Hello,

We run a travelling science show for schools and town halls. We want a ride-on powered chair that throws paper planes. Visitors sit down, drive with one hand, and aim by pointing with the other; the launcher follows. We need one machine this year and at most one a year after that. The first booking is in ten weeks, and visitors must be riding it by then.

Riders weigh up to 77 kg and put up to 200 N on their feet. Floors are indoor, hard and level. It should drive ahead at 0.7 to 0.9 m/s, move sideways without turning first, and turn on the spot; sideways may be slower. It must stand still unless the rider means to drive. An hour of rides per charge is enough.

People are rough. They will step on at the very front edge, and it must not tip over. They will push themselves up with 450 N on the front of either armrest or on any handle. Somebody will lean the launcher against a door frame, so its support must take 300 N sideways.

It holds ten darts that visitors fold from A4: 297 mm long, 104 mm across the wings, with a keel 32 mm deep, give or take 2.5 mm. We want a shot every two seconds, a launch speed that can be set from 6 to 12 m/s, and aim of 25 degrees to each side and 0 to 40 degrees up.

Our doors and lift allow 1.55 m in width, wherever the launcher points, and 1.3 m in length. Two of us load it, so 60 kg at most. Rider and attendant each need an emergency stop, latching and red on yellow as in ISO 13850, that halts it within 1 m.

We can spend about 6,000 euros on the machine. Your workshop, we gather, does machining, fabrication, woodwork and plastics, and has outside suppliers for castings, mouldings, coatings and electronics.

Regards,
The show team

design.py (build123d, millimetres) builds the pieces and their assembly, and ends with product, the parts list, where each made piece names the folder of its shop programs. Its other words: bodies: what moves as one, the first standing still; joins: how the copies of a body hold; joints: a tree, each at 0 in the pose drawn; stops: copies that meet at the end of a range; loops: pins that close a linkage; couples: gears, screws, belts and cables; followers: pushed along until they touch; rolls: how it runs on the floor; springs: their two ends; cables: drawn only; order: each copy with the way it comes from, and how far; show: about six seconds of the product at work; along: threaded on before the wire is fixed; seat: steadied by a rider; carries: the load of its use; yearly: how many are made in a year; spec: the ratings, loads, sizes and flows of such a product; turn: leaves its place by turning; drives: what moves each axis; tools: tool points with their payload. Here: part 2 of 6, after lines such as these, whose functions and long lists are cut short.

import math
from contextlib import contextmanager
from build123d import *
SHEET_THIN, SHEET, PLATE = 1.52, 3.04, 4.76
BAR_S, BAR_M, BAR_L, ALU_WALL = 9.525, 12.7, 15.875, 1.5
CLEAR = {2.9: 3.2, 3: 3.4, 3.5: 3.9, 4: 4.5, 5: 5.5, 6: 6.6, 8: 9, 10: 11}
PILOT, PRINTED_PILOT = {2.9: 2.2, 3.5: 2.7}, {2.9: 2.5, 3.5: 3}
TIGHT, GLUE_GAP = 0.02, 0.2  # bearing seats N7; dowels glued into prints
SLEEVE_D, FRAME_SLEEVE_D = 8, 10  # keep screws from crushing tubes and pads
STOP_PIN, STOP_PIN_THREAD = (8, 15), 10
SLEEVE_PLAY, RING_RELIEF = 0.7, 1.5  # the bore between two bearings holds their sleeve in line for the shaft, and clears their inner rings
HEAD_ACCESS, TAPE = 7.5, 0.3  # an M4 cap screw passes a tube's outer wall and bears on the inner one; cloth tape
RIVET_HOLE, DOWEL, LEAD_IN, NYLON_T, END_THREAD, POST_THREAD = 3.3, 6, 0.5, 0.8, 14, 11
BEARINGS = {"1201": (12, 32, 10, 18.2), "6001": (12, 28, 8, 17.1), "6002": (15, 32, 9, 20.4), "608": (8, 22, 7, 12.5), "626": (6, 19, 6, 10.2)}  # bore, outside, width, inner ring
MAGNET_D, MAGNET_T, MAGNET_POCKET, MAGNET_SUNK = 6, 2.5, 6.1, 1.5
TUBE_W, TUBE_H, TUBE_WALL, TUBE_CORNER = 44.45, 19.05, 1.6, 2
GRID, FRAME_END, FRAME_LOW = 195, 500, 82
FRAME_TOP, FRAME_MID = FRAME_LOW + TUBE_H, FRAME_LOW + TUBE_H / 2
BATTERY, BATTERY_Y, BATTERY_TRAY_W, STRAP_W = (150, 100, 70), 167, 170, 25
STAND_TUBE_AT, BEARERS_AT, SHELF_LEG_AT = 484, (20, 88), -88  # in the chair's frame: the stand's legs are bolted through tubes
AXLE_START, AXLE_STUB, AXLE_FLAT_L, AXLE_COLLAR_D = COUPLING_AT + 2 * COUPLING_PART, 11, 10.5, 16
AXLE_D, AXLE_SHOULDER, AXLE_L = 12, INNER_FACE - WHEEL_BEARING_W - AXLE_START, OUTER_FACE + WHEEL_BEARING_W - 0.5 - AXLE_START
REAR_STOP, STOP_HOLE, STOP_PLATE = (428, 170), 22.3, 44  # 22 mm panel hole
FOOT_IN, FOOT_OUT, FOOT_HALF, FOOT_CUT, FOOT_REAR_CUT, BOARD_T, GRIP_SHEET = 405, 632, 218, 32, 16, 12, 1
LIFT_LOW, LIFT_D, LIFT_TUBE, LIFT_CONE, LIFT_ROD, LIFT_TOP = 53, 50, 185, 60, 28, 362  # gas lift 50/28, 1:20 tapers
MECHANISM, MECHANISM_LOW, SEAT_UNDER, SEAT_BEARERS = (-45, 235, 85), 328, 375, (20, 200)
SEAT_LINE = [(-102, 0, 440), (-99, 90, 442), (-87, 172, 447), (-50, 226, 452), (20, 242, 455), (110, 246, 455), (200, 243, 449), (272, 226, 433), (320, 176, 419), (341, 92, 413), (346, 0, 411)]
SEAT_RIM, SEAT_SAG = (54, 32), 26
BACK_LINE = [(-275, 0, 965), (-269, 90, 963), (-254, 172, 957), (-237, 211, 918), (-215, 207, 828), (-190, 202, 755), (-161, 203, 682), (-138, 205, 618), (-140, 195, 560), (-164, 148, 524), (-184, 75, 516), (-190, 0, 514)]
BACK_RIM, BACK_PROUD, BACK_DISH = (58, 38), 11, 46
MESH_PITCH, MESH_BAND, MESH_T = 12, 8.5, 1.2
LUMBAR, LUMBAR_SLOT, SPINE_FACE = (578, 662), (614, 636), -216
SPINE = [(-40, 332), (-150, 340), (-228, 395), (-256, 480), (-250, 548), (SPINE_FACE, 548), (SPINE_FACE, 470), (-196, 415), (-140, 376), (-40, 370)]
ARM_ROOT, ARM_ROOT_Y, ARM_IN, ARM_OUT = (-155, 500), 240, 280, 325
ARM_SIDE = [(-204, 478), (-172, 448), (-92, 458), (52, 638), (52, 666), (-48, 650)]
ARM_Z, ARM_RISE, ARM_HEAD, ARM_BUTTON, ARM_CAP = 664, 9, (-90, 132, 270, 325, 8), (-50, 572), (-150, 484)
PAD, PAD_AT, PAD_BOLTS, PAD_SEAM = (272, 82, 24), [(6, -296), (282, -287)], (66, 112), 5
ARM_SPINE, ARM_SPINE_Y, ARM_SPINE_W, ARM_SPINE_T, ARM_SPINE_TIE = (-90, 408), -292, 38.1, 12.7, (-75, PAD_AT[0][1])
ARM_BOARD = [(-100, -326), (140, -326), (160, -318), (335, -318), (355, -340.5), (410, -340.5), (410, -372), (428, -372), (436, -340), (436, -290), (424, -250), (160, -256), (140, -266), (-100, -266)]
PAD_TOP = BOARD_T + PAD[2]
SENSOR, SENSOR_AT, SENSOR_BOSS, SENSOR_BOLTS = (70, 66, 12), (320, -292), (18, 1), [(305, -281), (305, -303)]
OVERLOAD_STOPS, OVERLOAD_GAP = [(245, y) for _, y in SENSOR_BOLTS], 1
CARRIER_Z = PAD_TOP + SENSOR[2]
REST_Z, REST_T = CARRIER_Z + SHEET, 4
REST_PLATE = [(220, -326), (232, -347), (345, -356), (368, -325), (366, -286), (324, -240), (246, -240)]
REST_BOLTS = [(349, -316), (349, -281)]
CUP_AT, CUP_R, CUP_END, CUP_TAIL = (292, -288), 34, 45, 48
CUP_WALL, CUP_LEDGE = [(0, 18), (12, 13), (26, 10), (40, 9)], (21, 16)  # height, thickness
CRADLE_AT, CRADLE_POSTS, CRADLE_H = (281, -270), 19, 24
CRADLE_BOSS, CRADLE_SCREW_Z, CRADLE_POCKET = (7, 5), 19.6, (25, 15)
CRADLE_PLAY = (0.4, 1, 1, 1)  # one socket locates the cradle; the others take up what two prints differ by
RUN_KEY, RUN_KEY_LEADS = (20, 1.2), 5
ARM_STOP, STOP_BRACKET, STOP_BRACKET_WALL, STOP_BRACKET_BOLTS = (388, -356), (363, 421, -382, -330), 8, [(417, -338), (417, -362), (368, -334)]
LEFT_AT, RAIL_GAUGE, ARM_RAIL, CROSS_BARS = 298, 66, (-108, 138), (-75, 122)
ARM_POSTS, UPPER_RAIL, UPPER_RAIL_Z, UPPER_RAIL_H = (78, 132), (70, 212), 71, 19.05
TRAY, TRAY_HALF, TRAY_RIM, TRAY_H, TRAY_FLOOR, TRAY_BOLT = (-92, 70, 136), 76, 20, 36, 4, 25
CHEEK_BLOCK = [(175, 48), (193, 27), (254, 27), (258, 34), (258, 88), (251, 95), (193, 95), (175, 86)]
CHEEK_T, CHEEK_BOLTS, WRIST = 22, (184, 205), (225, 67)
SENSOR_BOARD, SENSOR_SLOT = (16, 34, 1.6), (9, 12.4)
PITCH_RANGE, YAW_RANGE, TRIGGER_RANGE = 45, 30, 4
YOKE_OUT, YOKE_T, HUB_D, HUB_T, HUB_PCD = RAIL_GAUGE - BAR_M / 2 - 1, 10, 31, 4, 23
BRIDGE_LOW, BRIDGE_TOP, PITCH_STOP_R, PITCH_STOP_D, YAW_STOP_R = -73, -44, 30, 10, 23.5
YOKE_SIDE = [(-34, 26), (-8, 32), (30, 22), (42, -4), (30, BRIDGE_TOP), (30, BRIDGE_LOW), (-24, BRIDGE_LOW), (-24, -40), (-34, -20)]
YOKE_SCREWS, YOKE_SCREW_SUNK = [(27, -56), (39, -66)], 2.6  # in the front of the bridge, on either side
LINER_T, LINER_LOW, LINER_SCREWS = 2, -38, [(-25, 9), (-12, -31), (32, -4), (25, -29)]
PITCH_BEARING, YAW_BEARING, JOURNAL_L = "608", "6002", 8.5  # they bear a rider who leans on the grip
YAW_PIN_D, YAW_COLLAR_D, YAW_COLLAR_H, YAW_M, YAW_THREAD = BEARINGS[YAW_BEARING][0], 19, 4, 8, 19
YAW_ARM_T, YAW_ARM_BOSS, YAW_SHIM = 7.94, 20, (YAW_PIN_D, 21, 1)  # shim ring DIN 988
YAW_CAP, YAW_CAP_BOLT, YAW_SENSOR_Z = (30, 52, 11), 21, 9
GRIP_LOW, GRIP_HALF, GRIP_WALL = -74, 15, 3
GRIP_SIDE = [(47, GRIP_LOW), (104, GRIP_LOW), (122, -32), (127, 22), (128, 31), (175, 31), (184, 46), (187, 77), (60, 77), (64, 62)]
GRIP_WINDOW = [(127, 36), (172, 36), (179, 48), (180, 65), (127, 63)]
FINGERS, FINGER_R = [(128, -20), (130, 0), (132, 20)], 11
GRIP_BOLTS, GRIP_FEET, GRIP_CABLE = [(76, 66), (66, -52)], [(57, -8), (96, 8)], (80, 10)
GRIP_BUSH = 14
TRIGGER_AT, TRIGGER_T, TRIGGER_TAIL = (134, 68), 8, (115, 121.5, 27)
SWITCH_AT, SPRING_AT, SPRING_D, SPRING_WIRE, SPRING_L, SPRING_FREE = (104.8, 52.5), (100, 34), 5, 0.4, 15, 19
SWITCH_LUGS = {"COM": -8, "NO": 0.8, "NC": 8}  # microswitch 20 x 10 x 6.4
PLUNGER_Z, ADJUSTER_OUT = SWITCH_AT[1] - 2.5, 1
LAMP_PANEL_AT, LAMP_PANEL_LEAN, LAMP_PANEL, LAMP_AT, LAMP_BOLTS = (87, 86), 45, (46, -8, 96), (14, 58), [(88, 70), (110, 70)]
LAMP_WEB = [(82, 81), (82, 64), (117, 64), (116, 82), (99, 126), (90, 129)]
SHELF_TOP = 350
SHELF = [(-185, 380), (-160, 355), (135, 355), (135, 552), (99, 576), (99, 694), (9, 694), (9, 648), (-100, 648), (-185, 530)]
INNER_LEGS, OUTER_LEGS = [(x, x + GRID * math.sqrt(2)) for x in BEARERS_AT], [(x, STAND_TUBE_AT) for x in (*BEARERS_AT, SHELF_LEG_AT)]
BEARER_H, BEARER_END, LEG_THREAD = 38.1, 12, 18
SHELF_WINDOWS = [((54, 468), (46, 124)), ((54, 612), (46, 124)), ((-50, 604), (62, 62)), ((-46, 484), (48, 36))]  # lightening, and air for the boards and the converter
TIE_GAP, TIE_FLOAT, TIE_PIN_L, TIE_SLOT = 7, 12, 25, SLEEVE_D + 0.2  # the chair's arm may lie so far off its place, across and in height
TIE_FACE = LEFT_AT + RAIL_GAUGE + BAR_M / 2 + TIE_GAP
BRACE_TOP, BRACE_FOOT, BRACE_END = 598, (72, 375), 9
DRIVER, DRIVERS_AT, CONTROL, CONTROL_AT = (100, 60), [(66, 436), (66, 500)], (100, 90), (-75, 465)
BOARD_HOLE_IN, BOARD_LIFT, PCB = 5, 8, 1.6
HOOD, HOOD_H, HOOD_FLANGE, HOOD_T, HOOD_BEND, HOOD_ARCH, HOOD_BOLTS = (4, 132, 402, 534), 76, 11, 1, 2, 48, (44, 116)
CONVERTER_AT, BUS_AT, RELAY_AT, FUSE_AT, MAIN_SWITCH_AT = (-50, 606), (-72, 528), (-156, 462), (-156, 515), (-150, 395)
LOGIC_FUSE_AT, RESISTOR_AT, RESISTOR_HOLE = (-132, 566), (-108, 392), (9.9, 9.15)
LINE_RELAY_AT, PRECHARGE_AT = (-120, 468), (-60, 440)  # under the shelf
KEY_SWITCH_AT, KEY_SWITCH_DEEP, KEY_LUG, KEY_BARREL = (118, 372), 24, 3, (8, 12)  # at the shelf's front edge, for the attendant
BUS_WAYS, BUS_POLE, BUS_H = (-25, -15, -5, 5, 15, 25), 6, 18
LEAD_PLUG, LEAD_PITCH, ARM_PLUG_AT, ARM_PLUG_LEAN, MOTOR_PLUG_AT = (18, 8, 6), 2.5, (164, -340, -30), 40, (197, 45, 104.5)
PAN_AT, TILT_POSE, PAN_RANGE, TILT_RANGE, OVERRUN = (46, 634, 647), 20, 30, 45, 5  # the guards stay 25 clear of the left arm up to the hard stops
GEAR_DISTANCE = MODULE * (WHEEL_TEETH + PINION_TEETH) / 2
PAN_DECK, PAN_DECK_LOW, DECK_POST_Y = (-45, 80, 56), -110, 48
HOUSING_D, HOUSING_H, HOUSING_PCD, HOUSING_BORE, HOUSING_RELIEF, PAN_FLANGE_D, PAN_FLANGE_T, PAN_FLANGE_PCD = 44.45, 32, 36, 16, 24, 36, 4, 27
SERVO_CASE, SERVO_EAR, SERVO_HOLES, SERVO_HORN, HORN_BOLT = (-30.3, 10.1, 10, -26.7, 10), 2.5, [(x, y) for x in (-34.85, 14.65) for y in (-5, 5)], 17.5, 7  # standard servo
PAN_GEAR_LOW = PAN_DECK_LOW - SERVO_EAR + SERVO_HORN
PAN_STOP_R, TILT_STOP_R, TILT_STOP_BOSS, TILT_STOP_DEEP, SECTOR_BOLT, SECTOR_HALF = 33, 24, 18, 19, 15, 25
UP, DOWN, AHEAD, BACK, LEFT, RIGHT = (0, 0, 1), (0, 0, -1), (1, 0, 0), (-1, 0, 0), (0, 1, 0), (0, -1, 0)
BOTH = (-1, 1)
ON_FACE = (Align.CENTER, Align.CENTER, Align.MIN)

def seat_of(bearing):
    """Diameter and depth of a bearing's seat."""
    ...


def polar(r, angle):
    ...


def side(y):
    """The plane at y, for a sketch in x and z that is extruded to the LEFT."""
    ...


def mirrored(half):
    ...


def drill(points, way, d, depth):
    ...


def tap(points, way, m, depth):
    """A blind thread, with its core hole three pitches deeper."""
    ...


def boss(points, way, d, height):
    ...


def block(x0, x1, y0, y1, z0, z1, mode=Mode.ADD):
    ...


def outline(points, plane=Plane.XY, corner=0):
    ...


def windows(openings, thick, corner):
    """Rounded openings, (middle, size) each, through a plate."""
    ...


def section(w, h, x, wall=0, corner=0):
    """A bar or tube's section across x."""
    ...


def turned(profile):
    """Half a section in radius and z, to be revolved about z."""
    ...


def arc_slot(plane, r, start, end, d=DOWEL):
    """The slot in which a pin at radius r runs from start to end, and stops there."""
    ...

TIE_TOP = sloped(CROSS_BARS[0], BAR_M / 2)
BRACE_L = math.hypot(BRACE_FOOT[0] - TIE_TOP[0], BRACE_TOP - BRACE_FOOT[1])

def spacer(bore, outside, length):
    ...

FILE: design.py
def make_battery_strap():
    """Goes round the battery, its tray and the long tube under it."""
    half, under = BATTERY[1] / 2, -SHEET_THIN
    loop = [(-half, BATTERY[2]), (-half, under), (GRID - TUBE_W / 2 - BATTERY_Y, under - TUBE_H), (half + 0.25, under - TUBE_H), (half + 0.25, BATTERY[2])]
    with BuildPart() as strap:
        with BuildSketch(Plane.YZ):
            Polygon(*loop, align=None)
            offset(amount=1.2)
            Polygon(*loop, align=None, mode=Mode.SUBTRACT)
        extrude(amount=STRAP_W / 2, both=True)
    return strap.part


# ---------------------------------------------------------------- the office chair, bought without its star base


def half_line(points, start, end):
    return Edge.make_spline([Vector(p) for p in points], tangents=[Vector(start), Vector(end)])


def rim(line, size, face):
    """The sections of half a frame along its centre line; face is the way that the mesh looks."""
    with BuildSketch() as profile:
        RectangleRounded(*size, size[1] / 2 - 2)
    stations = [0, 0.015, *[k / 26 for k in range(1, 26)], 0.985, 1]
    return [Plane(origin=line @ t, z_dir=line % t, x_dir=Vector(face).cross(line % t)) * profile.sketch.face() for t in stations]


def crossings(line, y):
    """Where a band of the mesh at y meets the frame's centre line."""
    points = [line @ (k / 400) for k in range(401)]
    return [a + (b - a) * ((y - a.Y) / (b.Y - a.Y)) for a, b in zip(points, points[1:]) if (a.Y - y) * (b.Y - y) < 0]


def band(points, thick, y):
    with BuildSketch(side(y - MESH_BAND / 2)) as strip:
        with BuildLine():
            behind = [(x + thick[0], z + thick[1]) for x, z in points]
            Spline(*points)
            Spline(*behind)
            Line(points[0], behind[0])
            Line(points[-1], behind[-1])
        make_face()
    return strip.sketch


def make_seat():
    line = half_line(SEAT_LINE, LEFT, RIGHT)
    widest = max(p[1] for p in SEAT_LINE)
    with BuildPart() as seat:
        loft(rim(line, SEAT_RIM, UP))
        bands = []
        for k in range(18):
            y = (k + 0.5) * MESH_PITCH
            rear, *_, front = crossings(line, y)
            crown = SEAT_LINE[5][2] + 8 - SEAT_SAG * (1 - (y / widest) ** 2)
            at = lambda t: rear.X + t * (front.X - rear.X)
            bands.append(band([(rear.X, rear.Z + 6), (at(0.3), crown), (at(0.62), crown + 1), (at(0.85), (crown + front.Z + 14) / 2), (front.X, front.Z + 6)], (0, -MESH_T), y))
        extrude([b.face() for b in bands], MESH_BAND, dir=LEFT)
        for x in SEAT_BEARERS:
            extrude(outline([(0, SEAT_UNDER), (150, SEAT_UNDER), (widest + 4, 432), (widest + 4, 450), (widest - 16, 450), (140, SEAT_UNDER + 20), (0, SEAT_UNDER + 20)], Plane.YZ.offset(x)), 18, both=True)
        mirror(about=Plane.XZ)
    return seat.part


def make_backrest():
    line = half_line(BACK_LINE, LEFT, RIGHT)
    hollow = lambda y: BACK_DISH * (1 - (y / 205) ** 2)  # the mesh is dished between the uprights
    with BuildPart() as back:
        loft(rim(line, BACK_RIM, AHEAD))
        bands = []
        for k in range(15):
            y = (k + 0.5) * MESH_PITCH
            top, *_, low = crossings(line, y)
            bands.append(band([(top.X + BACK_PROUD, top.Z), *[(x + BACK_PROUD - hollow(y), z) for x, _, z in BACK_LINE[4:8]], (low.X + BACK_PROUD, low.Z)], (-MESH_T, 0), y))
        extrude([b.face() for b in bands], MESH_BAND, dir=LEFT)
        for z0, z1 in ((LUMBAR[0], LUMBAR_SLOT[0]), (LUMBAR_SLOT[1], LUMBAR[1])):  # the lumbar support, two bows behind the mesh
            with BuildSketch(Plane.XY.offset(z0)):
                with BuildLine():
                    ThreePointArc((-204, 0), (-190, 110), (-140, 204))
                    ThreePointArc((-212, 0), (-197, 114), (-147, 208))
                    Line((-204, 0), (-212, 0))
                    Line((-140, 204), (-147, 208))
                make_face()
            extrude(amount=z1 - z0)
        block(SPINE_FACE, -192, 0, 45, 498, LUMBAR[0] + 8)  # seat for the spine
        boss([(ARM_ROOT[0], 140, ARM_ROOT[1])], LEFT, 50, ARM_ROOT_Y - 140)
        mirror(about=Plane.XZ)
    return back.part


def make_chair_mechanism():
    """Housing under the seat with the back's spine; the recline is locked, and the height lever is unhooked from the column's pin."""
    rear, front, half = MECHANISM
    with BuildPart() as mechanism:
        block(rear, front, -half, half, MECHANISM_LOW, SEAT_UNDER)
        fillet(mechanism.edges().filter_by(Axis.Z), 30)
        fillet(mechanism.edges().group_by(Axis.Z)[0], 14)
        extrude(outline(SPINE, side(-40)), 80, dir=LEFT)
        boss([(front - 20, 0, 352)], RIGHT, 10, 230)  # height lever
        with BuildSketch(Plane.XY.offset(346)):
            with Locations((front - 5, -240)):
                SlotOverall(70, 36)
        extrude(amount=12)
        drill([(0, 0, LIFT_TOP)], DOWN, LIFT_ROD, LIFT_TOP - MECHANISM_LOW)
    return mechanism.part


def arm_bracket(left):
    """The right arm's height is set lower, by the spine that lies on it."""
    rear, front, inner, outer, thick = ARM_HEAD
    lowered = 0 if left else ARM_SPINE_T
    slope = Pos(0, 0, ARM_Z) * Rot(0, -ARM_RISE, 0) * Pos(0, 0, -lowered)
    with BuildPart() as arm:
        extrude(outline([(x, z - lowered * (z > ARM_BUTTON[1])) for x, z in ARM_SIDE], side(ARM_IN), corner=13), ARM_OUT - ARM_IN, dir=LEFT)
        fillet(arm.edges().filter_by(Axis.Y, reverse=True), 11)
        split(bisect_by=Plane(slope).offset(-thick / 2), keep=Keep.BOTTOM)
        extrude(outline([(rear, inner), (front, inner), (front, outer), (rear, outer)], Plane(slope), corner=8), -thick)
        boss([(ARM_ROOT[0], ARM_ROOT_Y, ARM_ROOT[1])], LEFT, 46, ARM_IN + 15 - ARM_ROOT_Y)
        boss([(ARM_BUTTON[0], ARM_OUT - 5, ARM_BUTTON[1])], LEFT, 30, 8)  # height button
        boss([(ARM_CAP[0], ARM_OUT - 8, ARM_CAP[1])], LEFT, 50, 10)  # cap over the arm's pivot
        with Locations(slope):
            if left:
                drill([(x, LEFT_AT, 0) for x in CROSS_BARS], DOWN, CLEAR[6], thick)
            else:
                drill([(x, -y, 0) for x, y in (*PAD_HOLES[:2], ARM_SPINE_TIE)], DOWN, CLEAR[6], thick)
        if not left:
            mirror(about=Plane.XZ, mode=Mode.REPLACE)
    return arm.part


def make_left_arm_bracket():
    return arm_bracket(left=True)


def make_right_arm_bracket():
    return arm_bracket(left=False)


def make_lift_tube():
    with BuildPart() as tube:
        revolve(turned([(0, 0), (LIFT_D / 2 - LIFT_CONE / 40, 0), (LIFT_D / 2, LIFT_CONE), (LIFT_D / 2, LIFT_TUBE), (0, LIFT_TUBE)]), Axis.Z)
        drill([(0, 0, LIFT_TUBE)], DOWN, LIFT_ROD, 90)
    return tube.part


def make_lift_cylinder():
    with BuildPart() as cylinder:
        boss([(0, 0, LIFT_TUBE - 90)], UP, LIFT_ROD, LIFT_TOP - LIFT_LOW - LIFT_TUBE + 90)
    return cylinder.part


def arm_pad(holes=()):
    length, width, height = PAD
    with BuildPart() as pad:
        with BuildSketch() as plan:
            with BuildLine():
                for s in BOTH:
                    ThreePointArc((-length / 2, s * (width / 2 - 4)), (0, s * width / 2), (length / 2, s * (width / 2 - 6)))
                    Line((s * length / 2, -width / 2 + 5 + s), (s * length / 2, width / 2 - 5 - s))
            make_face()
            fillet(plan.vertices(), 14)
        extrude(amount=height)
        fillet(pad.edges().group_by(Axis.Z)[-1], 8)
        with BuildSketch(Plane.XY.offset(PAD_SEAM)):  # the seam between skin and core
            Rectangle(2 * length, 2 * width)
            offset(plan.sketch, -0.8, mode=Mode.SUBTRACT)
        extrude(amount=0.8, mode=Mode.SUBTRACT)
        drill([(x, 0, 0) for x in PAD_BOLTS], UP, 6, 14)
        if holes:
            drill(holes, UP, SLEEVE_D + 0.1, height)
    return pad.part


def make_rear_pad():
    return arm_pad()


def make_front_pad():
    """The chair's left pad, moved ahead of the right one and drilled for the force sensor and its overload stops."""
    return arm_pad([(x - PAD_AT[1][0], y - PAD_AT[1][1], 0) for x, y in SENSOR_BOLTS + OVERLOAD_STOPS])


def make_pad_sleeve():
    return spacer(CLEAR[5], SLEEVE_D, PAD_TOP)


# ---------------------------------------------------------------- right arm: hand rest and stop button

PAD_HOLES = [(x + dx, y) for x, y in PAD_AT for dx in PAD_BOLTS]
CRADLE_HOLES = [(CRADLE_AT[0] + a * CRADLE_POSTS, CRADLE_AT[1] + b * CRADLE_POSTS) for a in BOTH for b in BOTH]


def make_arm_spine():
    """Lies under the board and carries a rider who pushes up on the front pad."""
    rear, front = ARM_SPINE
    with BuildPart() as spine:
        extrude(section(ARM_SPINE_W, ARM_SPINE_T, rear), front - rear)
        drill([(x, y - ARM_SPINE_Y, ARM_SPINE_T / 2) for x, y in (*PAD_HOLES, ARM_SPINE_TIE)], DOWN, CLEAR[6], ARM_SPINE_T)
        drill([(x, y - ARM_SPINE_Y, ARM_SPINE_T / 2) for x, y in SENSOR_BOLTS + OVERLOAD_STOPS], DOWN, CLEAR[5], ARM_SPINE_T)
    return spine.part


def make_arm_board():
    with BuildPart() as board:
        extrude(outline(ARM_BOARD, corner=4), BOARD_T)
        drill([(x, y, 0) for x, y in PAD_HOLES], UP, CLEAR[6], BOARD_T)
        drill([(x, y, 0) for x, y in SENSOR_BOLTS + OVERLOAD_STOPS], UP, SLEEVE_D + 0.1, BOARD_T)  # sleeves and stops stand on the spine
        drill([(*ARM_SPINE_TIE, 0)], UP, 12, BOARD_T)  # over the spine's rear screw
        drill([(x, y, 0) for x, y in STOP_BRACKET_BOLTS], UP, CLEAR[3.5], BOARD_T)
    return board.part


def make_force_sensor():
    """Only the boss at its front is live."""
    length, width, height = SENSOR
    with BuildPart() as sensor:
        Box(*SENSOR, align=ON_FACE)
        fillet(sensor.edges().filter_by(Axis.Z), 6)
        block(-length / 2, length / 2 - SENSOR_BOSS[0], -width / 2, width / 2, height - SENSOR_BOSS[1], height, Mode.SUBTRACT)
        drill([(x - SENSOR_AT[0], y - SENSOR_AT[1], 0) for x, y in SENSOR_BOLTS], UP, 5, height)
        drill([(x - SENSOR_AT[0], y - SENSOR_AT[1], height) for x, y in REST_BOLTS], DOWN, 4, 10)
    return sensor.part


def make_overload_stop():
    """The rest's plate bends onto it from about 140 N downward."""
    with BuildPart() as stop:
        Cylinder(SLEEVE_D / 2, CARRIER_Z - OVERLOAD_GAP, align=ON_FACE)
        tap([(0, 0, 0)], UP, 5, END_THREAD)
    return stop.part


def make_rest_plate():
    """Lies under the printed rest, and carries it on the sensor's boss."""
    with BuildPart() as plate:
        extrude(offset(outline(REST_PLATE, corner=16), -3, mode=Mode.PRIVATE), SHEET)
        drill([(x, y, 0) for x, y in REST_BOLTS], UP, CLEAR[4], SHEET)
        drill([(*CRADLE_AT, 0)], UP, RUN_KEY_LEADS + 2, SHEET)
    return plate.part


def make_run_key():
    """The wheels follow the rest only while a fingertip holds it down; a flat hand can't reach it."""
    size, thick = RUN_KEY
    with BuildPart() as key:
        with BuildSketch():
            RectangleRounded(size, size, 3)
        extrude(amount=thick)
        boss([(0, 0, thick)], UP, 12, 0.4)
    return key.part


def make_hand_rest():
    """A plate with a cupped wall for the edge of the hand, which pushes and twists it to drive."""
    x, y = CUP_AT
    with BuildPart() as rest:
        for height, wall in CUP_WALL:
            middle = CUP_R + wall / 2
            with BuildSketch(Plane(origin=(x, y, REST_T + height))):
                SlotArc(Wire([Edge.make_line((-CUP_TAIL, -middle), (0, -middle)), Edge.make_three_point_arc((0, -middle), (middle, 0), polar(middle, CUP_END))]), wall)
        loft()
        fillet(rest.edges().group_by(Axis.Z)[-1], 2.5)
        height, wall = CUP_LEDGE
        with BuildSketch(Plane(origin=(x, y, REST_T))):  # a ledge round the wall's curved part
            SlotArc(Edge.make_three_point_arc(*[polar(CUP_R + wall / 2 + 0.5, a) for a in (-85, 0, CUP_END - 8)]), wall - 1)
        extrude(amount=height)
        extrude(outline(REST_PLATE, corner=16), REST_T)
        drill([(x, y, 0) for x, y in REST_BOLTS], UP, CLEAR[4], REST_T)
        drill([(*CRADLE_AT, 0)], UP, RUN_KEY_LEADS, REST_T)
        boss([(x, y, REST_T) for x, y in CRADLE_HOLES], UP, *CRADLE_BOSS)
        drill([(x, y, 0) for x, y in CRADLE_HOLES], UP, PRINTED_PILOT[2.9], REST_T + CRADLE_BOSS[1])
    return rest.part


def make_cradle():
    """Four posts with hollow flanks round a pocket for the fingertips."""
    corners = [(a * CRADLE_POSTS, b * CRADLE_POSTS) for a in BOTH for b in BOTH]
    with BuildPart() as cradle:
        with BuildSketch():
            Rectangle(2 * CRADLE_POSTS + 4, 2 * CRADLE_POSTS + 4)
            with PolarLocations(CRADLE_POSTS + 20, 4):
                Circle(23, mode=Mode.SUBTRACT)
            with Locations(*corners):
                Circle(5.5)
        extrude(amount=CRADLE_H)
        with BuildSketch(Plane.XY.offset(CRADLE_H)):
            RectangleRounded(CRADLE_POCKET[0], CRADLE_POCKET[0], 4)
        extrude(amount=-CRADLE_POCKET[1], mode=Mode.SUBTRACT)
        drill([(0, 0, 0)], UP, RUN_KEY_LEADS, CRADLE_H)
        with Locations(*[(x, y, CRADLE_H) for x, y in corners]):
            CounterBoreHole(CLEAR[3.5] / 2, 3.2, CRADLE_H + REST_T - CRADLE_SCREW_Z)
        for (x, y), play in zip(corners, CRADLE_PLAY):
            socket, deep = (CRADLE_BOSS[0] + play) / 2, CRADLE_BOSS[1]
            drill([(x, y, 0)], UP, 2 * socket, deep)
            with Locations((x, y, deep)):
                Cone(socket, 1, socket - 1, align=ON_FACE, mode=Mode.SUBTRACT)
    return cradle.part


def make_stop_bracket():
    rear, front, outer, inner = STOP_BRACKET
    with BuildPart() as bracket:
        block(rear, front, outer, inner, PAD_TOP - 4, PAD_TOP)
        block(front - STOP_BRACKET_WALL, front, STOP_BRACKET_BOLTS[1][1] - 6, inner, BOARD_T, PAD_TOP)
        block(rear, front, inner - STOP_BRACKET_WALL, inner, BOARD_T, PAD_TOP)
        block(front - STOP_BRACKET_WALL, front, outer, inner, PAD_TOP - 10, PAD_TOP)
        drill([(*ARM_STOP, PAD_TOP)], DOWN, STOP_HOLE, 4)
        drill([(x, y, BOARD_T) for x, y in STOP_BRACKET_BOLTS], UP, PRINTED_PILOT[3.5], 16)
    return bracket.part


def make_stop_button():
    """22 mm body with its collar on z = 0."""
    with BuildPart() as body:
        Cylinder(14.75, 11, align=ON_FACE)
        fillet(body.edges().group_by(Axis.Z)[-1], 1.2)
        boss([(0, 0, 0)], DOWN, 22, 13)
        drill([(0, 0, 11)], DOWN, 18.3, 6)
    return body.part


def make_stop_head():
    with BuildPart() as head:
        boss([(0, 0, 20)], UP, 40, 19)
        fillet(head.edges().group_by(Axis.Z)[-1], 6)
        fillet(head.edges().group_by(Axis.Z)[0], 1.5)
        boss([(0, 0, 10)], UP, 18, 10)
    return head.part


def make_stop_nut():
    with BuildPart() as nut:
        boss([(0, 0, -4)], DOWN, 29, 6)  # under a panel of 4
        with Locations((0, 0, -7)):
            with PolarLocations(14.5, 12):
                Cylinder(1.4, 6, mode=Mode.SUBTRACT)
        drill([(0, 0, -4)], DOWN, 22, 6)
    return nut.part


def make_stop_contacts():
    with BuildPart() as contacts:
        block(-14.75, 14.75, -14.75, 14.75, -19, -13)
        fillet(contacts.edges().filter_by(Axis.Z), 2)
        block(-10, 10, -19, 19, -47, -19)
        for s in BOTH:
            drill([(x, s * 19, -39) for x in (-5, 5)], (0, -s, 0), 4.5, 6)  # wire entries
    return contacts.part


# ---------------------------------------------------------------- left arm: frame, tray, gimbal and grip

UPPER_RAIL_LOW = UPPER_RAIL_Z - UPPER_RAIL_H / 2
HUB_HOLES = [polar(HUB_PCD / 2, a) for a in range(45, 360, 90)]
YOKE_HOLES = [(YOKE_SIDE[4][0] - YOKE_SCREW_SUNK, s * y, z) for s in BOTH for y, z in YOKE_SCREWS]
TRAY_HOLES = [(x, s * TRAY_BOLT) for x in CROSS_BARS for s in BOTH]


def make_arm_rail():
    """Solid, so that its screws can't crush it."""
    with BuildPart() as rail:
        extrude(section(BAR_M, BAR_M, ARM_RAIL[0]), ARM_RAIL[1] - ARM_RAIL[0])
        drill([(x, -BAR_M / 2, 0) for x in CROSS_BARS], LEFT, CLEAR[4], BAR_M)
        drill([(x, 0, BAR_M / 2) for x in ARM_POSTS], DOWN, CLEAR[4], BAR_M)
    return rail.part


def make_cross_bar():
    half = RAIL_GAUGE - BAR_M / 2
    with BuildPart() as bar:
        extrude(section(BAR_M, BAR_M, -half), 2 * half)
        for s in BOTH:
            tap([(s * half, 0, 0)], (-s, 0, 0), 4, 14)
        drill([(0, 0, BAR_M / 2)], DOWN, CLEAR[6], BAR_M)
        drill([(s * TRAY_BOLT, 0, BAR_M / 2) for s in BOTH], DOWN, 4, BAR_M)
    return bar.part


def post(size, length, m, depth):
    """A square bar along x from 0, tapped at both ends."""
    with BuildPart() as bar:
        extrude(section(size, size, 0), length)
        tap([(0, 0, 0)], AHEAD, m, depth)
        tap([(length, 0, 0)], BACK, m, depth)
    return bar.part


def make_arm_post():
    return post(BAR_S, UPPER_RAIL_LOW - BAR_M, 4, POST_THREAD)


def make_upper_rail():
    with BuildPart() as rail:
        extrude(section(BAR_M, UPPER_RAIL_H, UPPER_RAIL[0], ALU_WALL), UPPER_RAIL[1] - UPPER_RAIL[0])
        top = UPPER_RAIL_H / 2
        drill([(x, 0, top) for x in ARM_POSTS], DOWN, HEAD_ACCESS, top)
        drill([(x, 0, -top) for x in ARM_POSTS], UP, CLEAR[4], top)
        drill([(x, -BAR_M / 2, 0) for x in CHEEK_BOLTS], LEFT, PILOT[3.5], BAR_M)
    return rail.part


def make_tray():
    """Takes the forearm: a floor with a round rim behind and at the sides, and a tongue between the posts."""
    rear, rim_end, front = TRAY
    tongue = RAIL_GAUGE - BAR_M / 2 - 1
    with BuildPart() as tray:
        with BuildSketch() as border:
            with Locations(((rear + rim_end) / 2, 0)):
                Rectangle(rim_end - rear, 2 * TRAY_HALF)
                fillet(border.vertices().group_by(Axis.X)[0], 14)
                with Locations((TRAY_RIM, 0)):
                    Rectangle(rim_end - rear, 2 * (TRAY_HALF - TRAY_RIM), mode=Mode.SUBTRACT)
        extrude(amount=TRAY_H)
        fillet([e for e in tray.edges().group_by(Axis.Z)[-1] if e.center().X < rim_end - 1], 8)
        block(rear + TRAY_RIM / 2, front, -tongue, tongue, 0, TRAY_FLOOR)
        with BuildSketch(side(-tongue)) as lip:
            with Locations((front - 3, 0)):
                Rectangle(6, 12, align=(Align.CENTER, Align.MIN))
            fillet(lip.vertices().group_by(Axis.Y)[-1], 2.5)
        extrude(amount=2 * tongue, dir=LEFT)
        drill([(x, y, 0) for x, y in TRAY_HOLES], UP, CLEAR[4], TRAY_H)
        drill([(x, y, TRAY_FLOOR) for x, y in TRAY_HOLES], UP, 8.5, TRAY_H)
        drill([(x, 0, 0) for x in CROSS_BARS], UP, 11.5, TRAY_FLOOR + 2)  # over the frame's screws
    return tray.part


def gimbal_block(hand):
    """Screwed over the end of an upper rail; its inner face is y = 0, with the bearing, the stop slot and the rail's groove."""
    outside, width = seat_of(PITCH_BEARING)
    x, z = WRIST
    with BuildPart() as cheek:
        extrude(outline(CHEEK_BLOCK, side(0), corner=4), CHEEK_T, dir=LEFT)
        chamfer(cheek.edges().group_by(Axis.Y)[-1], 1.5)
        block(CHEEK_BLOCK[0][0] - 1, UPPER_RAIL[1] + 0.3, 0, BAR_M, UPPER_RAIL_LOW - 0.2, UPPER_RAIL_LOW + UPPER_RAIL_H + 0.2, Mode.SUBTRACT)
        drill([(x, 0, z)], LEFT, outside, width)
        drill([(x, 0, z)], LEFT, outside - 3, SENSOR_SLOT[0])
        drill([(x, 0, z)], LEFT, PRINTED_PILOT[3.5], CHEEK_T)  # to push the hub out; a short screw closes it
        block(x - SENSOR_BOARD[0] / 2 - 0.2, x + SENSOR_BOARD[0] / 2 + 0.2, *SENSOR_SLOT, z - 8, z + 40, Mode.SUBTRACT)
        drill([(u, 0, UPPER_RAIL_Z) for u in CHEEK_BOLTS], LEFT, CLEAR[3.5], CHEEK_T)
        drill([(x, CHEEK_T, z), *[(u, CHEEK_T, UPPER_RAIL_Z) for u in CHEEK_BOLTS]], RIGHT, 7.2, 2)
        extrude(arc_slot(side(0).shift_origin((x, 0, z)), PITCH_STOP_R, -90 - ARM_RISE, PITCH_RANGE - 90 - ARM_RISE, PITCH_STOP_D), 6, dir=LEFT, mode=Mode.SUBTRACT)
        if hand < 0:
            mirror(about=Plane.XZ, mode=Mode.REPLACE)
    return cheek.part


def make_outer_gimbal_block():
    return gimbal_block(1)


def make_inner_gimbal_block():
    return gimbal_block(-1)


def bearing_bores(bearing, low, high, sleeve, ledge=1.2):
    """Half a section through two seats and the guide for the sleeve between them; it narrows upward at 45 degrees, for the printer."""
    outside, width = seat_of(bearing)
    seat, relief, guide = outside / 2, outside / 2 - 1.2, (sleeve + SLEEVE_PLAY) / 2
    roof, floor = low + width + 1, high - width - RING_RELIEF
    return [(0, low), (seat, low), (seat, low + width), (seat - ledge, low + width), (seat - ledge, roof), (guide, roof + seat - ledge - guide), (guide, floor), (relief, floor), (relief, high - width), (seat, high - width), (seat, high), (0, high)]

def make_gimbal_yoke():
    with BuildPart() as yoke:
        extrude(outline(YOKE_SIDE, side(-YOKE_OUT)), 2 * YOKE_OUT, dir=LEFT)
        fillet([e for e in yoke.edges().filter_by(Axis.Y) if e.center().Z > BRIDGE_LOW + 1], 12)
        inner = YOKE_OUT - YOKE_T
        extrude(outline([(y, z) for z, y in mirrored([(50, inner), (BRIDGE_TOP + 5, inner), (BRIDGE_TOP, inner - 5)])], Plane.YZ), 60, both=True, mode=Mode.SUBTRACT)
        for s in BOTH:
            drill([(0, s * YOKE_OUT, 0)], (0, -s, 0), HUB_D + 0.3, HUB_T)
            drill([(0, s * YOKE_OUT, 0)], (0, -s, 0), 8.2, YOKE_T)
            drill([(x, s * YOKE_OUT, z) for x, z in HUB_HOLES], (0, -s, 0), CLEAR[3], YOKE_T)
            drill([(0, s * YOKE_OUT, -PITCH_STOP_R)], (0, -s, 0), PITCH_STOP_D + GLUE_GAP, YOKE_T)
            drill([(x, s * inner, z) for x, z in LINER_SCREWS], (0, s, 0), PRINTED_PILOT[2.9], YOKE_T - 1.5)
        revolve(turned(bearing_bores(YAW_BEARING, BRIDGE_LOW, BRIDGE_TOP, YAW_COLLAR_D)), Axis.Z, mode=Mode.SUBTRACT)
        extrude(arc_slot(Plane.XY.offset(BRIDGE_LOW), YAW_STOP_R, -YAW_RANGE, YAW_RANGE, STOP_PIN[0]), GRIP_LOW + STOP_PIN[1] + 0.6 - BRIDGE_LOW, mode=Mode.SUBTRACT)
        drill([(0, s * YAW_CAP_BOLT, BRIDGE_TOP) for s in BOTH], DOWN, PRINTED_PILOT[2.9], 12)
        drill(YOKE_HOLES, AHEAD, 6.2, YOKE_SCREW_SUNK)
        drill(YOKE_HOLES, BACK, PRINTED_PILOT[2.9], 11)
    return yoke.part


def make_cheek_liner():
    """Drawn flat, y up the yoke; it lies inside a cheek, and keeps the wrist off the hub's screws."""
    with BuildPart() as liner:
        with BuildSketch() as shape:
            Polygon(*YOKE_SIDE, align=None)
            fillet([v for v in shape.vertices() if v.Y > BRIDGE_LOW + 1], 12)
            offset(amount=-1)
            split(bisect_by=side(LINER_LOW), keep=Keep.BOTTOM)
        extrude(amount=LINER_T)
        drill([(x, y, 0) for x, y in HUB_HOLES], UP, 6.5, LINER_T)
        drill([(x, y, 0) for x, y in LINER_SCREWS], UP, CLEAR[2.9], LINER_T)
    return liner.part


def make_pitch_hub():
    """Its flange is let into the yoke's cheek; the journal runs in the block's bearing, and its pocket centres the sensor's magnet."""
    with BuildPart() as hub:
        revolve(turned([(0, -YOKE_T), (4 - LEAD_IN, -YOKE_T), (4, LEAD_IN - YOKE_T), (4, -HUB_T), (HUB_D / 2, -HUB_T), (HUB_D / 2, 0), (5.2, 0), (5.2, 1), (4, 1), (4, JOURNAL_L - 0.3), (3.7, JOURNAL_L), (0, JOURNAL_L)]), Axis.Z)
        drill([(0, 0, JOURNAL_L)], DOWN, MAGNET_POCKET, MAGNET_SUNK)
        drill([(x, y, 0) for x, y in HUB_HOLES], DOWN, 3, HUB_T)
    return hub.part


def make_yaw_pin():
    """The pocket in its collar centres the sensor's magnet."""
    r, collar, length = YAW_PIN_D / 2, YAW_COLLAR_D / 2, BRIDGE_TOP - GRIP_LOW - 0.3
    with BuildPart() as pin:
        revolve(turned([(0, YAW_COLLAR_H), (collar, YAW_COLLAR_H), (collar, 0), (r, 0), (r, 0.3 - length), (r - 0.3, -length), (0, -length)]), Axis.Z)
        tap([(0, 0, -length)], UP, YAW_M, YAW_THREAD)
        drill([(0, 0, YAW_COLLAR_H)], DOWN, MAGNET_POCKET, MAGNET_SUNK)
    return pin.part


def make_stop_pin():
    """Screwed to a plate; it runs in an arc slot."""
    d, length = STOP_PIN
    with BuildPart() as pin:
        revolve(turned([(0, 0), (d / 2, 0), (d / 2, length), (0, length)]), Axis.Z)
        tap([(0, 0, 0)], UP, 4, STOP_PIN_THREAD)
    return pin.part


def make_yaw_sleeve():
    return spacer(YAW_PIN_D + 0.5, YAW_COLLAR_D, BRIDGE_TOP - BRIDGE_LOW - 2 * BEARINGS[YAW_BEARING][2])


def make_yaw_arm():
    """Widest at the yaw pin, where a rider who leans on the grip bends it most."""
    heel, toe = GRIP_SIDE[0][0], GRIP_SIDE[1][0]
    with BuildPart() as arm:
        extrude(outline(mirrored([(-15, YAW_ARM_BOSS), (15, YAW_ARM_BOSS), (heel, GRIP_HALF), (toe, GRIP_HALF)]), corner=5), YAW_ARM_T, dir=DOWN)
        drill([(0, 0, 0)], DOWN, CLEAR[YAW_M], YAW_ARM_T)
        drill([(YAW_STOP_R, 0, 0)], DOWN, 4.1, YAW_ARM_T)
        drill([(x, y, 0) for x, y in GRIP_FEET], DOWN, CLEAR[3.5], YAW_ARM_T)
        drill([(GRIP_CABLE[0], 0, 0)], DOWN, GRIP_BUSH + 0.4, YAW_ARM_T)
    return arm.part


def make_yaw_cap():
    """Holds the yaw sensor over the pin's magnet."""
    length, width, height = YAW_CAP
    with BuildPart() as cap:
        with BuildSketch():
            RectangleRounded(length, width, 3)
        extrude(amount=height)
        drill([(0, 0, 0)], UP, YAW_COLLAR_D + 4, YAW_COLLAR_H + 1)
        block(-length / 2, 8.2, -SENSOR_BOARD[0] / 2 - 0.2, SENSOR_BOARD[0] / 2 + 0.2, 0, YAW_SENSOR_Z, Mode.SUBTRACT)
        drill([(0, s * YAW_CAP_BOLT, 0) for s in BOTH], UP, CLEAR[2.9], height)
    return cap.part


def make_angle_sensor():
    """A Hall chip on a strip of board; the chip lies at the origin, facing -z."""
    width, length, thick = SENSOR_BOARD
    with BuildPart() as sensor:
        block(-width / 2, width / 2, -8, length - 8, -thick, 0)
        block(-2.5, 2.5, -2, 2, -thick - 1.2, -thick)
    return sensor.part


def trigger_turned(x, z):
    """Where a point of the trigger lies when it is pulled."""
    r, a = math.hypot(x - TRIGGER_AT[0], z - TRIGGER_AT[1]), math.degrees(math.atan2(z - TRIGGER_AT[1], x - TRIGGER_AT[0]))
    dx, dz = polar(r, a - TRIGGER_RANGE)
    return TRIGGER_AT[0] + dx, TRIGGER_AT[1] + dz


SWITCH_PINS = [(SWITCH_AT[0], SWITCH_AT[1] + s * 4.75) for s in BOTH]


def grip_half(hand):
    """The left half as drawn; the halves meet on y = 0."""
    rear, front, low = TRIGGER_TAIL
    stop, (seat, level) = trigger_turned(rear, low)[0] - 0.1, SPRING_AT
    works = [(stop, low - 2), (front, low - 2), (front, 60), (128, 60), (128, 52), (146, 52), (146, 66), (141, 74.5), (114, 74.5), (114, 64), (92, 64), (92, 41), (stop, 41),
             (stop, level + 3), (seat, level + 3), (seat, level - 3), (stop, level - 3)]
    x, bore = GRIP_CABLE
    with BuildPart() as half:
        with BuildSketch(side(0)) as shape:
            Polygon(*GRIP_SIDE, align=None)
            fillet([v for v in shape.vertices() if v.Y > 25], 5)
            add(outline(GRIP_WINDOW, corner=4), mode=Mode.SUBTRACT)
        extrude(amount=GRIP_HALF, dir=LEFT)
        chamfer(half.faces().sort_by(Axis.Y)[-1].outer_wire().edges(), 2)
        drill([(u, 0, z) for u, z in FINGERS], LEFT, 2 * FINGER_R, GRIP_HALF)
        extrude(outline(works, side(0)), TRIGGER_T / 2 + 0.4, dir=LEFT, mode=Mode.SUBTRACT)  # trigger, spring and switch
        extrude(outline([(x - bore / 2, GRIP_LOW), (x + bore / 2, GRIP_LOW), (x + bore / 2, -62), (104, -40), (108, 20), (95, 28), (95, 60), (72, 58), (68, -30), (x - bore / 2, -44)], side(0)), bore / 2, dir=LEFT, mode=Mode.SUBTRACT)  # cable way
        with Locations((x, 0, GRIP_LOW - YAW_ARM_T - 1)):  # half a bush, which keeps the leads off the yaw arm's edge
            Cylinder(GRIP_BUSH / 2, YAW_ARM_T + 1, 180, align=(Align.CENTER, Align.MIN, Align.MIN))
        drill([(x, 0, GRIP_LOW)], DOWN, bore - 0.4, YAW_ARM_T + 1)
        drill([(front, 0, PLUNGER_Z)], AHEAD, 4.5, 7)  # for the key that sets the trigger's screw
        drill([(TRIGGER_AT[0], 0, TRIGGER_AT[1])], LEFT, 3.3, 10.2)
        drill([(u, 0, z) for u, z in SWITCH_PINS], LEFT, 2.4, 10.2)
        drill([(u, abs(y), GRIP_LOW) for u, y in GRIP_FEET if y * hand > 0], UP, PRINTED_PILOT[3.5], 13)
        if hand > 0:
            drill([(u, 0, z) for u, z in GRIP_BOLTS], LEFT, PRINTED_PILOT[2.9], 12)
            drill([(u, GRIP_HALF, z) for u, z in LAMP_BOLTS], RIGHT, PRINTED_PILOT[2.9], 10.4)
            drill([(84, 0, 52)], LEFT, 6, GRIP_HALF)  # the lamp's leads
        else:
            drill([(u, 0, z) for u, z in GRIP_BOLTS], LEFT, CLEAR[2.9], GRIP_HALF)
            drill([(u, GRIP_HALF, z) for u, z in GRIP_BOLTS], RIGHT, 6.2, GRIP_WALL)
            mirror(about=Plane.XZ, mode=Mode.REPLACE)
    return half.part


def make_left_grip_half():
    return grip_half(1)


def make_right_grip_half():
    return grip_half(-1)


def make_trigger():
    """Drawn flat, y up the grip; a set screw in its tail sets where the switch trips."""
    rear, front, low = TRIGGER_TAIL
    x, z = TRIGGER_AT
    with BuildPart() as trigger:
        with BuildSketch() as lever:
            Polygon((rear, low), (front, low), (front, 62), (x, 62.5), (150, 53), (166, 41), (169, 44), (153, 57), (x + 3, 71), (rear + 2, 71), (rear, 68), align=None)
            fillet(lever.vertices().sort_by(Axis.X)[-2:], 1.8)
            with Locations(TRIGGER_AT):
                Circle(5)
                Circle(1.55, mode=Mode.SUBTRACT)
        extrude(amount=TRIGGER_T)
        drill([(rear, PLUNGER_Z, TRIGGER_T / 2)], AHEAD, 3, front - rear)
    return trigger.part


def make_trigger_spring():
    return spacer(SPRING_D - 2 * SPRING_WIRE, SPRING_D, SPRING_L)


def make_trigger_switch():
    with BuildPart() as case:
        block(-9.9, 9.9, -2.9, 7.3, 0, 6.4)
        for x in SWITCH_LUGS.values():
            block(x - 0.25, x + 0.25, -9.3, -2.9, 1.6, 4.8)
        drill([(s * 4.75, 0, 0) for s in BOTH], UP, 2.35, 6.4)
        drill([(-2.5, 7.3, 3.2)], RIGHT, 2.1, 2.6)
    return case.part


def make_switch_plunger():
    with BuildPart() as plunger:
        boss([(-2.5, 5.9, 3.2)], LEFT, 2, 3)
    return plunger.part


LAMP_PLANE = Plane(origin=(LAMP_PANEL_AT[0], 0, LAMP_PANEL_AT[1]), x_dir=(-math.sin(math.radians(LAMP_PANEL_LEAN)), 0, math.cos(math.radians(LAMP_PANEL_LEAN))),
                   z_dir=(math.cos(math.radians(LAMP_PANEL_LEAN)), 0, math.sin(math.radians(LAMP_PANEL_LEAN))))


def make_lamp_panel():
    """Leans over the grip; its lamp tells bystanders that the launcher is armed."""
    height, right, left = LAMP_PANEL
    with BuildPart() as panel:
        extrude(outline([(0, -left), (height, -left), (height, -right), (0, -right)], corner=3), 9)
        block(5, height - 5, 3 - left, -3 - right, 3, 9, Mode.SUBTRACT)
        drill([(LAMP_AT[0], -LAMP_AT[1], 0)], UP, 5.1, 3)
    return panel.part


def make_lamp_web():
    """Holds the panel to the grip's left side."""
    on_panel = [LAMP_PLANE.from_local_coords((up, 0, out)) for up, out in ((32, 9), (32, 3.05), (5.3, 3.05), (5.3, 9.1), (-0.3, 9.1), (-0.3, 0))]
    with BuildPart() as web:
        extrude(outline([*LAMP_WEB, *[(p.X, p.Z) for p in on_panel]], side(GRIP_HALF)), 4, dir=LEFT)
        drill([(x, GRIP_HALF, z) for x, z in LAMP_BOLTS], LEFT, CLEAR[2.9], 4)
    return web.part


def make_lamp():
    with BuildPart() as lamp:
        boss([(0, 0, 0)], UP, 5.8, 1)
        boss([(0, 0, 1)], UP, 5, 7.6)
        fillet(lamp.edges().group_by(Axis.Z)[-1], 2.4)
        block(-1.5, 1.5, -0.25, 0.25, -4, 0)
    return lamp.part


# ---------------------------------------------------------------- stand, shelf and electrics

SHELF_LOW = SHELF_TOP - PLATE
BEARER_LOW = SHELF_LOW - BEARER_H
DECK_POSTS_AT = [(x - PAN_AT[0], s * DECK_POST_Y) for x in BEARERS_AT for s in BOTH]
SHELF_POSTS = [*[(PAN_AT[0] + x, PAN_AT[1] + y) for x, y in DECK_POSTS_AT], (TIE_TOP[0], TIE_FACE + BAR_L / 2), (BRACE_FOOT[0], TIE_FACE + BAR_M / 2)]
BEARER_HOLES = [[y for u, y in INNER_LEGS + OUTER_LEGS + SHELF_POSTS[:4] if u == x] for x in BEARERS_AT]


def corner_holes(size, at=(0, 0)):
    return [(at[0] + a * (size[0] / 2 - BOARD_HOLE_IN), at[1] + b * (size[1] / 2 - BOARD_HOLE_IN)) for a in BOTH for b in BOTH]


BOARD_HOLES = [*corner_holes(DRIVER, DRIVERS_AT[0]), *corner_holes(DRIVER, DRIVERS_AT[1]), *corner_holes(CONTROL, CONTROL_AT)]
HOOD_HOLES = [(x, y) for x in HOOD_BOLTS for y in (HOOD[2] - HOOD_FLANGE + 4.5, HOOD[3] + HOOD_FLANGE - 4.5)]
UNIT_HOLES = [*[(x + s * 42, y) for x, y in (CONVERTER_AT, BUS_AT) for s in BOTH], *[(x, y - 23) for x, y in (RELAY_AT, FUSE_AT, LOGIC_FUSE_AT)],
              *[(RESISTOR_AT[0] + s * RESISTOR_HOLE[0], RESISTOR_AT[1] + s * RESISTOR_HOLE[1]) for s in BOTH]]
UNDER_HOLES = [(LINE_RELAY_AT[0], LINE_RELAY_AT[1] - 23), *[(PRECHARGE_AT[0] - s * RESISTOR_HOLE[0], PRECHARGE_AT[1] + s * RESISTOR_HOLE[1]) for s in BOTH]]


def make_stand_leg():
    return post(BAR_L, BEARER_LOW - FRAME_TOP, 6, LEG_THREAD)


def make_shelf_leg():
    return post(BAR_M, SHELF_LOW - FRAME_TOP, 6, LEG_THREAD)


def bearer(along):
    """A tube on edge under the shelf: it leads what strikes the launcher from the deck posts into two legs."""
    top = BEARER_H / 2
    with BuildPart() as tube:
        extrude(section(BAR_L, BEARER_H, min(along) - BEARER_END, ALU_WALL), max(along) - min(along) + 2 * BEARER_END)
        drill([(x, 0, top) for x in along], DOWN, FRAME_SLEEVE_D + 0.2, top)
        drill([(x, 0, -top) for x in along], UP, CLEAR[6], top)
    return tube.part


def make_rear_bearer():
    return bearer(BEARER_HOLES[0])


def make_front_bearer():
    return bearer(BEARER_HOLES[1])


def make_bearer_sleeve():
    return spacer(CLEAR[6], FRAME_SLEEVE_D, BEARER_H - ALU_WALL)


def make_deck_post():
    return post(BAR_M, PAN_AT[2] + PAN_DECK_LOW - SHELF_TOP, 6, 16)


def make_tie_post():
    """The left arm's pin lies in its slot: the chair can't swivel, but is free to sink and to lie off its place."""
    level = TIE_TOP[1] - SHELF_TOP
    with BuildPart() as bar:
        extrude(section(BAR_L, BAR_L, 0), level + TIE_FLOAT + 10)
        tap([(0, 0, 0)], AHEAD, 6, 16)
        with BuildSketch(side(0)):
            with Locations((level, 0)):
                SlotCenterToCenter(2 * TIE_FLOAT, TIE_SLOT)
        extrude(amount=BAR_L / 2, both=True, mode=Mode.SUBTRACT)
        drill([(BRACE_TOP - SHELF_TOP, -BAR_L / 2, 0)], LEFT, 4, BAR_L)
    return bar.part


def make_tie_pin():
    return spacer(4.2, SLEEVE_D, TIE_PIN_L)


def make_cleat():
    top = BRACE_FOOT[1] - SHELF_TOP
    with BuildPart() as bar:
        extrude(section(BAR_M, BAR_M, 0), top + BRACE_END)
        tap([(0, 0, 0)], AHEAD, 6, 14)
        drill([(top, -BAR_M / 2, 0)], LEFT, 4, BAR_M)
    return bar.part


def make_brace():
    with BuildPart() as brace:
        extrude(section(BAR_M, BAR_M, -BRACE_END, ALU_WALL), BRACE_L + 2 * BRACE_END)
        drill([(x, -BAR_M / 2, 0) for x in (0, BRACE_L)], LEFT, HEAD_ACCESS, BAR_M / 2)
        drill([(x, BAR_M / 2, 0) for x in (0, BRACE_L)], RIGHT, CLEAR[4], BAR_M / 2)
    return brace.part


def make_shelf():
    with BuildPart() as shelf:
        extrude(outline(SHELF, corner=8), PLATE)
        drill([(x, y, 0) for x, y in INNER_LEGS[1:] + OUTER_LEGS + SHELF_POSTS], UP, CLEAR[6], PLATE)
        windows(SHELF_WINDOWS, PLATE, 10)
        drill([(x, y, 0) for x, y in BOARD_HOLES + HOOD_HOLES + UNIT_HOLES + UNDER_HOLES], UP, 3, PLATE)
        drill([(*MAIN_SWITCH_AT, 0), (*KEY_SWITCH_AT, 0)], UP, 12.2, PLATE)
    return shelf.part


def bare_board(size):
    with BuildPart() as board:
        Box(*size, PCB, align=ON_FACE)
        drill([(x, y, 0) for x, y in corner_holes(size)], UP, 3.2, PCB)
    return board.part


def make_driver_board():
    return bare_board(DRIVER)


def make_control_board():
    return bare_board(CONTROL)


def make_board_hood():
    """A clear arch over the drivers, open at its ends for air and cables."""
    rear, front, start, end = HOOD
    line = lambda t: [(start - HOOD_FLANGE, t), (start - t + HOOD_T, t), (start - t + HOOD_T, HOOD_H + t), (end + t - HOOD_T, HOOD_H + t), (end + t - HOOD_T, t), (end + HOOD_FLANGE, t)]
    under, over = line(0), line(HOOD_T)
    with BuildPart() as hood:
        with BuildSketch(Plane.YZ.offset(rear)) as arch:
            Polygon(*under, *reversed(over), align=None)
            for corners, r in ((over[1::3], HOOD_BEND), (under[1::3], HOOD_BEND + HOOD_T), (under[2:4], HOOD_ARCH), (over[2:4], HOOD_ARCH + HOOD_T)):
                fillet([arch.vertices().sort_by_distance((*p, 0))[0] for p in corners], r)
        extrude(amount=front - rear, dir=AHEAD)
        drill([(x, y, 0) for x, y in HOOD_HOLES], UP, CLEAR[3] + 0.4, HOOD_T)
    return hood.part


def make_bus_block():
    """Two brass bars in a case: plus on the left, minus on the right."""
    with BuildPart() as unit:
        block(-48, 48, -7, 7, 0, 3)
        block(-35, 35, -13, 13, 0, BUS_H)
        drill([(x, s * BUS_POLE, BUS_H) for x in BUS_WAYS for s in BOTH], DOWN, 5, 3)
        drill([(s * 42, 0, 0) for s in BOTH], UP, CLEAR[3], 3)
    return unit.part


def make_lead_plug():
    """Plug and socket as mated, along x, with their latch."""
    length, width, height = LEAD_PLUG
    with BuildPart() as pair:
        block(-length / 2, 2, -width / 2, width / 2, -height / 2, height / 2)
        block(2, length / 2, 0.8 - width / 2, width / 2 - 0.8, 0.8 - height / 2, height / 2 - 0.8)
        block(-2, 6, -1.5, 1.5, height / 2 - 0.8, height / 2 + 1)
        drill([(-length / 2, s * LEAD_PITCH / 2, 0) for s in BOTH], AHEAD, LEAD_PITCH - 0.2, length)
    return pair.part


def make_converter():
    with BuildPart() as unit:
        block(-48, 48, -9, 9, 0, 3)
        block(-37, 37, -37, 37, 0, 32)
        for k in range(-4, 5):
            block(-37, 37, 8 * k - 2, 8 * k + 2, 24, 32, Mode.SUBTRACT)  # fins
        drill([(s * 42, 0, 0) for s in BOTH], UP, CLEAR[3], 3)
    return unit.part


def tabbed_unit(width, height, coil=False):
    """A case with one fixing tab and blade terminals on top."""
    with BuildPart() as unit:
        block(-width / 2, width / 2, -15, 15, 0, height)
        fillet(unit.edges().filter_by(Axis.Z), 2)
        block(-7, 7, -29, -15, 0, 3)
        for s in BOTH:
            block(-3.15, 3.15, s * 8 - 0.4, s * 8 + 0.4, height, height + 8)
            if coil:
                block(s * 10 - 0.4, s * 10 + 0.4, -3.15, 3.15, height, height + 8)
        if coil:
            block(-3.15, 3.15, -0.4, 0.4, height, height + 8)  # the rest contact
        drill([(0, -23, 0)], UP, CLEAR[3], 3)
    return unit.part


def make_relay():
    return tabbed_unit(30, 30, coil=True)


def make_fuse_holder():
    return tabbed_unit(16, 22)


def make_power_resistor():
    x, y = RESISTOR_HOLE
    with BuildPart() as resistor:
        block(-7, 7, -13.6, 13.6, 0, 14.8)
        block(-0.4, 0.4, -25.5, 25.5, 5.5, 9)  # solder lugs
        for s in BOTH:
            block(0, s * 14, s * 4.7, s * 13.6, 0, 3)
        drill([(s * x, s * y, 0) for s in BOTH], UP, 3.3, 3)
    return resistor.part


def make_main_switch():
    with BuildPart() as switch:
        block(-14, 14, -9, 9, -PLATE - 22, -PLATE)
        boss([(0, 0, -PLATE)], UP, 12, PLATE + 6)
        for s in BOTH:
            block(s * 10 - 0.4, s * 10 + 0.4, -3.15, 3.15, -PLATE - 30, -PLATE - 22)
        block(-4.2, 4.2, -2.1, 2.1, 0, 6, Mode.SUBTRACT)
    return switch.part


def make_switch_lever():
    with BuildPart() as lever:
        revolve(turned([(0, 1), (2, 1), (2, 8), (3, 22), (0, 23)]), Axis.Z)
    return lever.part


def make_key_switch():
    """Its collar lies on z = 0; the nut passes over the lugs from below."""
    barrel, deep = KEY_BARREL
    with BuildPart() as switch:
        boss([(0, 0, 0)], UP, 17, 2)
        boss([(0, 0, 0)], DOWN, 12, KEY_SWITCH_DEEP)
        drill([(0, 0, 2)], DOWN, barrel + 0.2, deep)
        for s in BOTH:
            block(-1.4, 1.4, s * KEY_LUG - 0.25, s * KEY_LUG + 0.25, -KEY_SWITCH_DEEP - 5, -KEY_SWITCH_DEEP)
    return switch.part


def make_key_barrel():
    barrel, deep = KEY_BARREL
    with BuildPart() as lock:
        boss([(0, 0, 2)], DOWN, barrel, deep)
        block(-0.6, 0.6, -3, 3, -6, 2, Mode.SUBTRACT)  # keyhole
    return lock.part


def make_switch_nut():
    with BuildPart() as nut:
        with BuildSketch():
            RegularPolygon(8, 6, major_radius=False)
            Circle(6, mode=Mode.SUBTRACT)
        extrude(amount=2.5)
    return nut.part


# ---------------------------------------------------------------- pan and tilt

HOUSING_HOLES = [polar(HOUSING_PCD / 2, a) for a in (0, 120, 240)]
FLANGE_HOLES = [polar(PAN_FLANGE_PCD / 2, a) for a in range(45, 360, 90)]
PAN_SERVO_HOLES = [(GEAR_DISTANCE - y, x) for x, y in SERVO_HOLES]
TILT_SERVO_HOLES = [(-x, -GEAR_DISTANCE + y) for x, y in SERVO_HOLES]


def make_pan_deck():
    rear, front, half = PAN_DECK
    long, short, wide = SERVO_CASE[:3]
    with BuildPart() as deck:
        extrude(outline(mirrored([(rear, half), (front, half)]), corner=8), PLATE)
        block(GEAR_DISTANCE - wide - 0.25, GEAR_DISTANCE + wide + 0.25, long - 0.25, short + 0.25, 0, PLATE, Mode.SUBTRACT)
        drill([(0, 0, 0)], UP, HOUSING_RELIEF, PLATE)
        drill([(x, y, 0) for x, y in DECK_POSTS_AT], UP, CLEAR[6], PLATE)
        drill([(x, y, 0) for x, y in HOUSING_HOLES], UP, CLEAR[4] + 0.3, PLATE)
        drill([(x, y, 0) for x, y in PAN_SERVO_HOLES], UP, 3, PLATE)
        drill([(-PAN_STOP_R, 0, 0)], UP, 4.1, PLATE)
    return deck.part


def make_pan_housing():
    outside, width = seat_of("6001")
    r, seat, relief = HOUSING_D / 2, outside / 2, HOUSING_RELIEF / 2
    pocket = [(seat + LEAD_IN, 0), (seat, LEAD_IN), (seat, width), (relief, width), (relief, width + RING_RELIEF), (HOUSING_BORE / 2, width + RING_RELIEF)]
    with BuildPart() as housing:
        revolve(turned([(r, 0), (r, -HOUSING_H), *[(x, deep - HOUSING_H) for x, deep in pocket], *[(x, -deep) for x, deep in reversed(pocket)]]), Axis.Z)
        tap([(x, y, 0) for x, y in HOUSING_HOLES], DOWN, 4, 10)
    return housing.part


def make_pan_sleeve():
    return spacer(AXLE_D + 0.2, AXLE_COLLAR_D - 0.5, HOUSING_H - 2 * BEARINGS["6001"][2])


PAN_NECK = PAN_GEAR_LOW - PAN_DECK_LOW
PAN_SHAFT_L = PAN_NECK + HOUSING_H - 0.2


def make_pan_shaft():
    """The flange's face is z = 0; its spigot centres the pan head."""
    r, neck, flange = AXLE_D / 2, AXLE_COLLAR_D / 2, PAN_FLANGE_D / 2
    with BuildPart() as shaft:
        revolve(turned([(0, 3), (r - LEAD_IN, 3), (r, 3 - LEAD_IN), (r, 0), (flange, 0), (flange, -PAN_FLANGE_T), (neck, -PAN_FLANGE_T), (neck, -PAN_NECK), (r, -PAN_NECK), (r, LEAD_IN - PAN_SHAFT_L), (r - LEAD_IN, -PAN_SHAFT_L), (0, -PAN_SHAFT_L)]), Axis.Z)
        tap([(0, 0, -PAN_SHAFT_L)], UP, 6, END_THREAD)
        drill([(x, y, 0) for x, y in FLANGE_HOLES], DOWN, CLEAR[3.5], PAN_FLANGE_T)
    return shaft.part
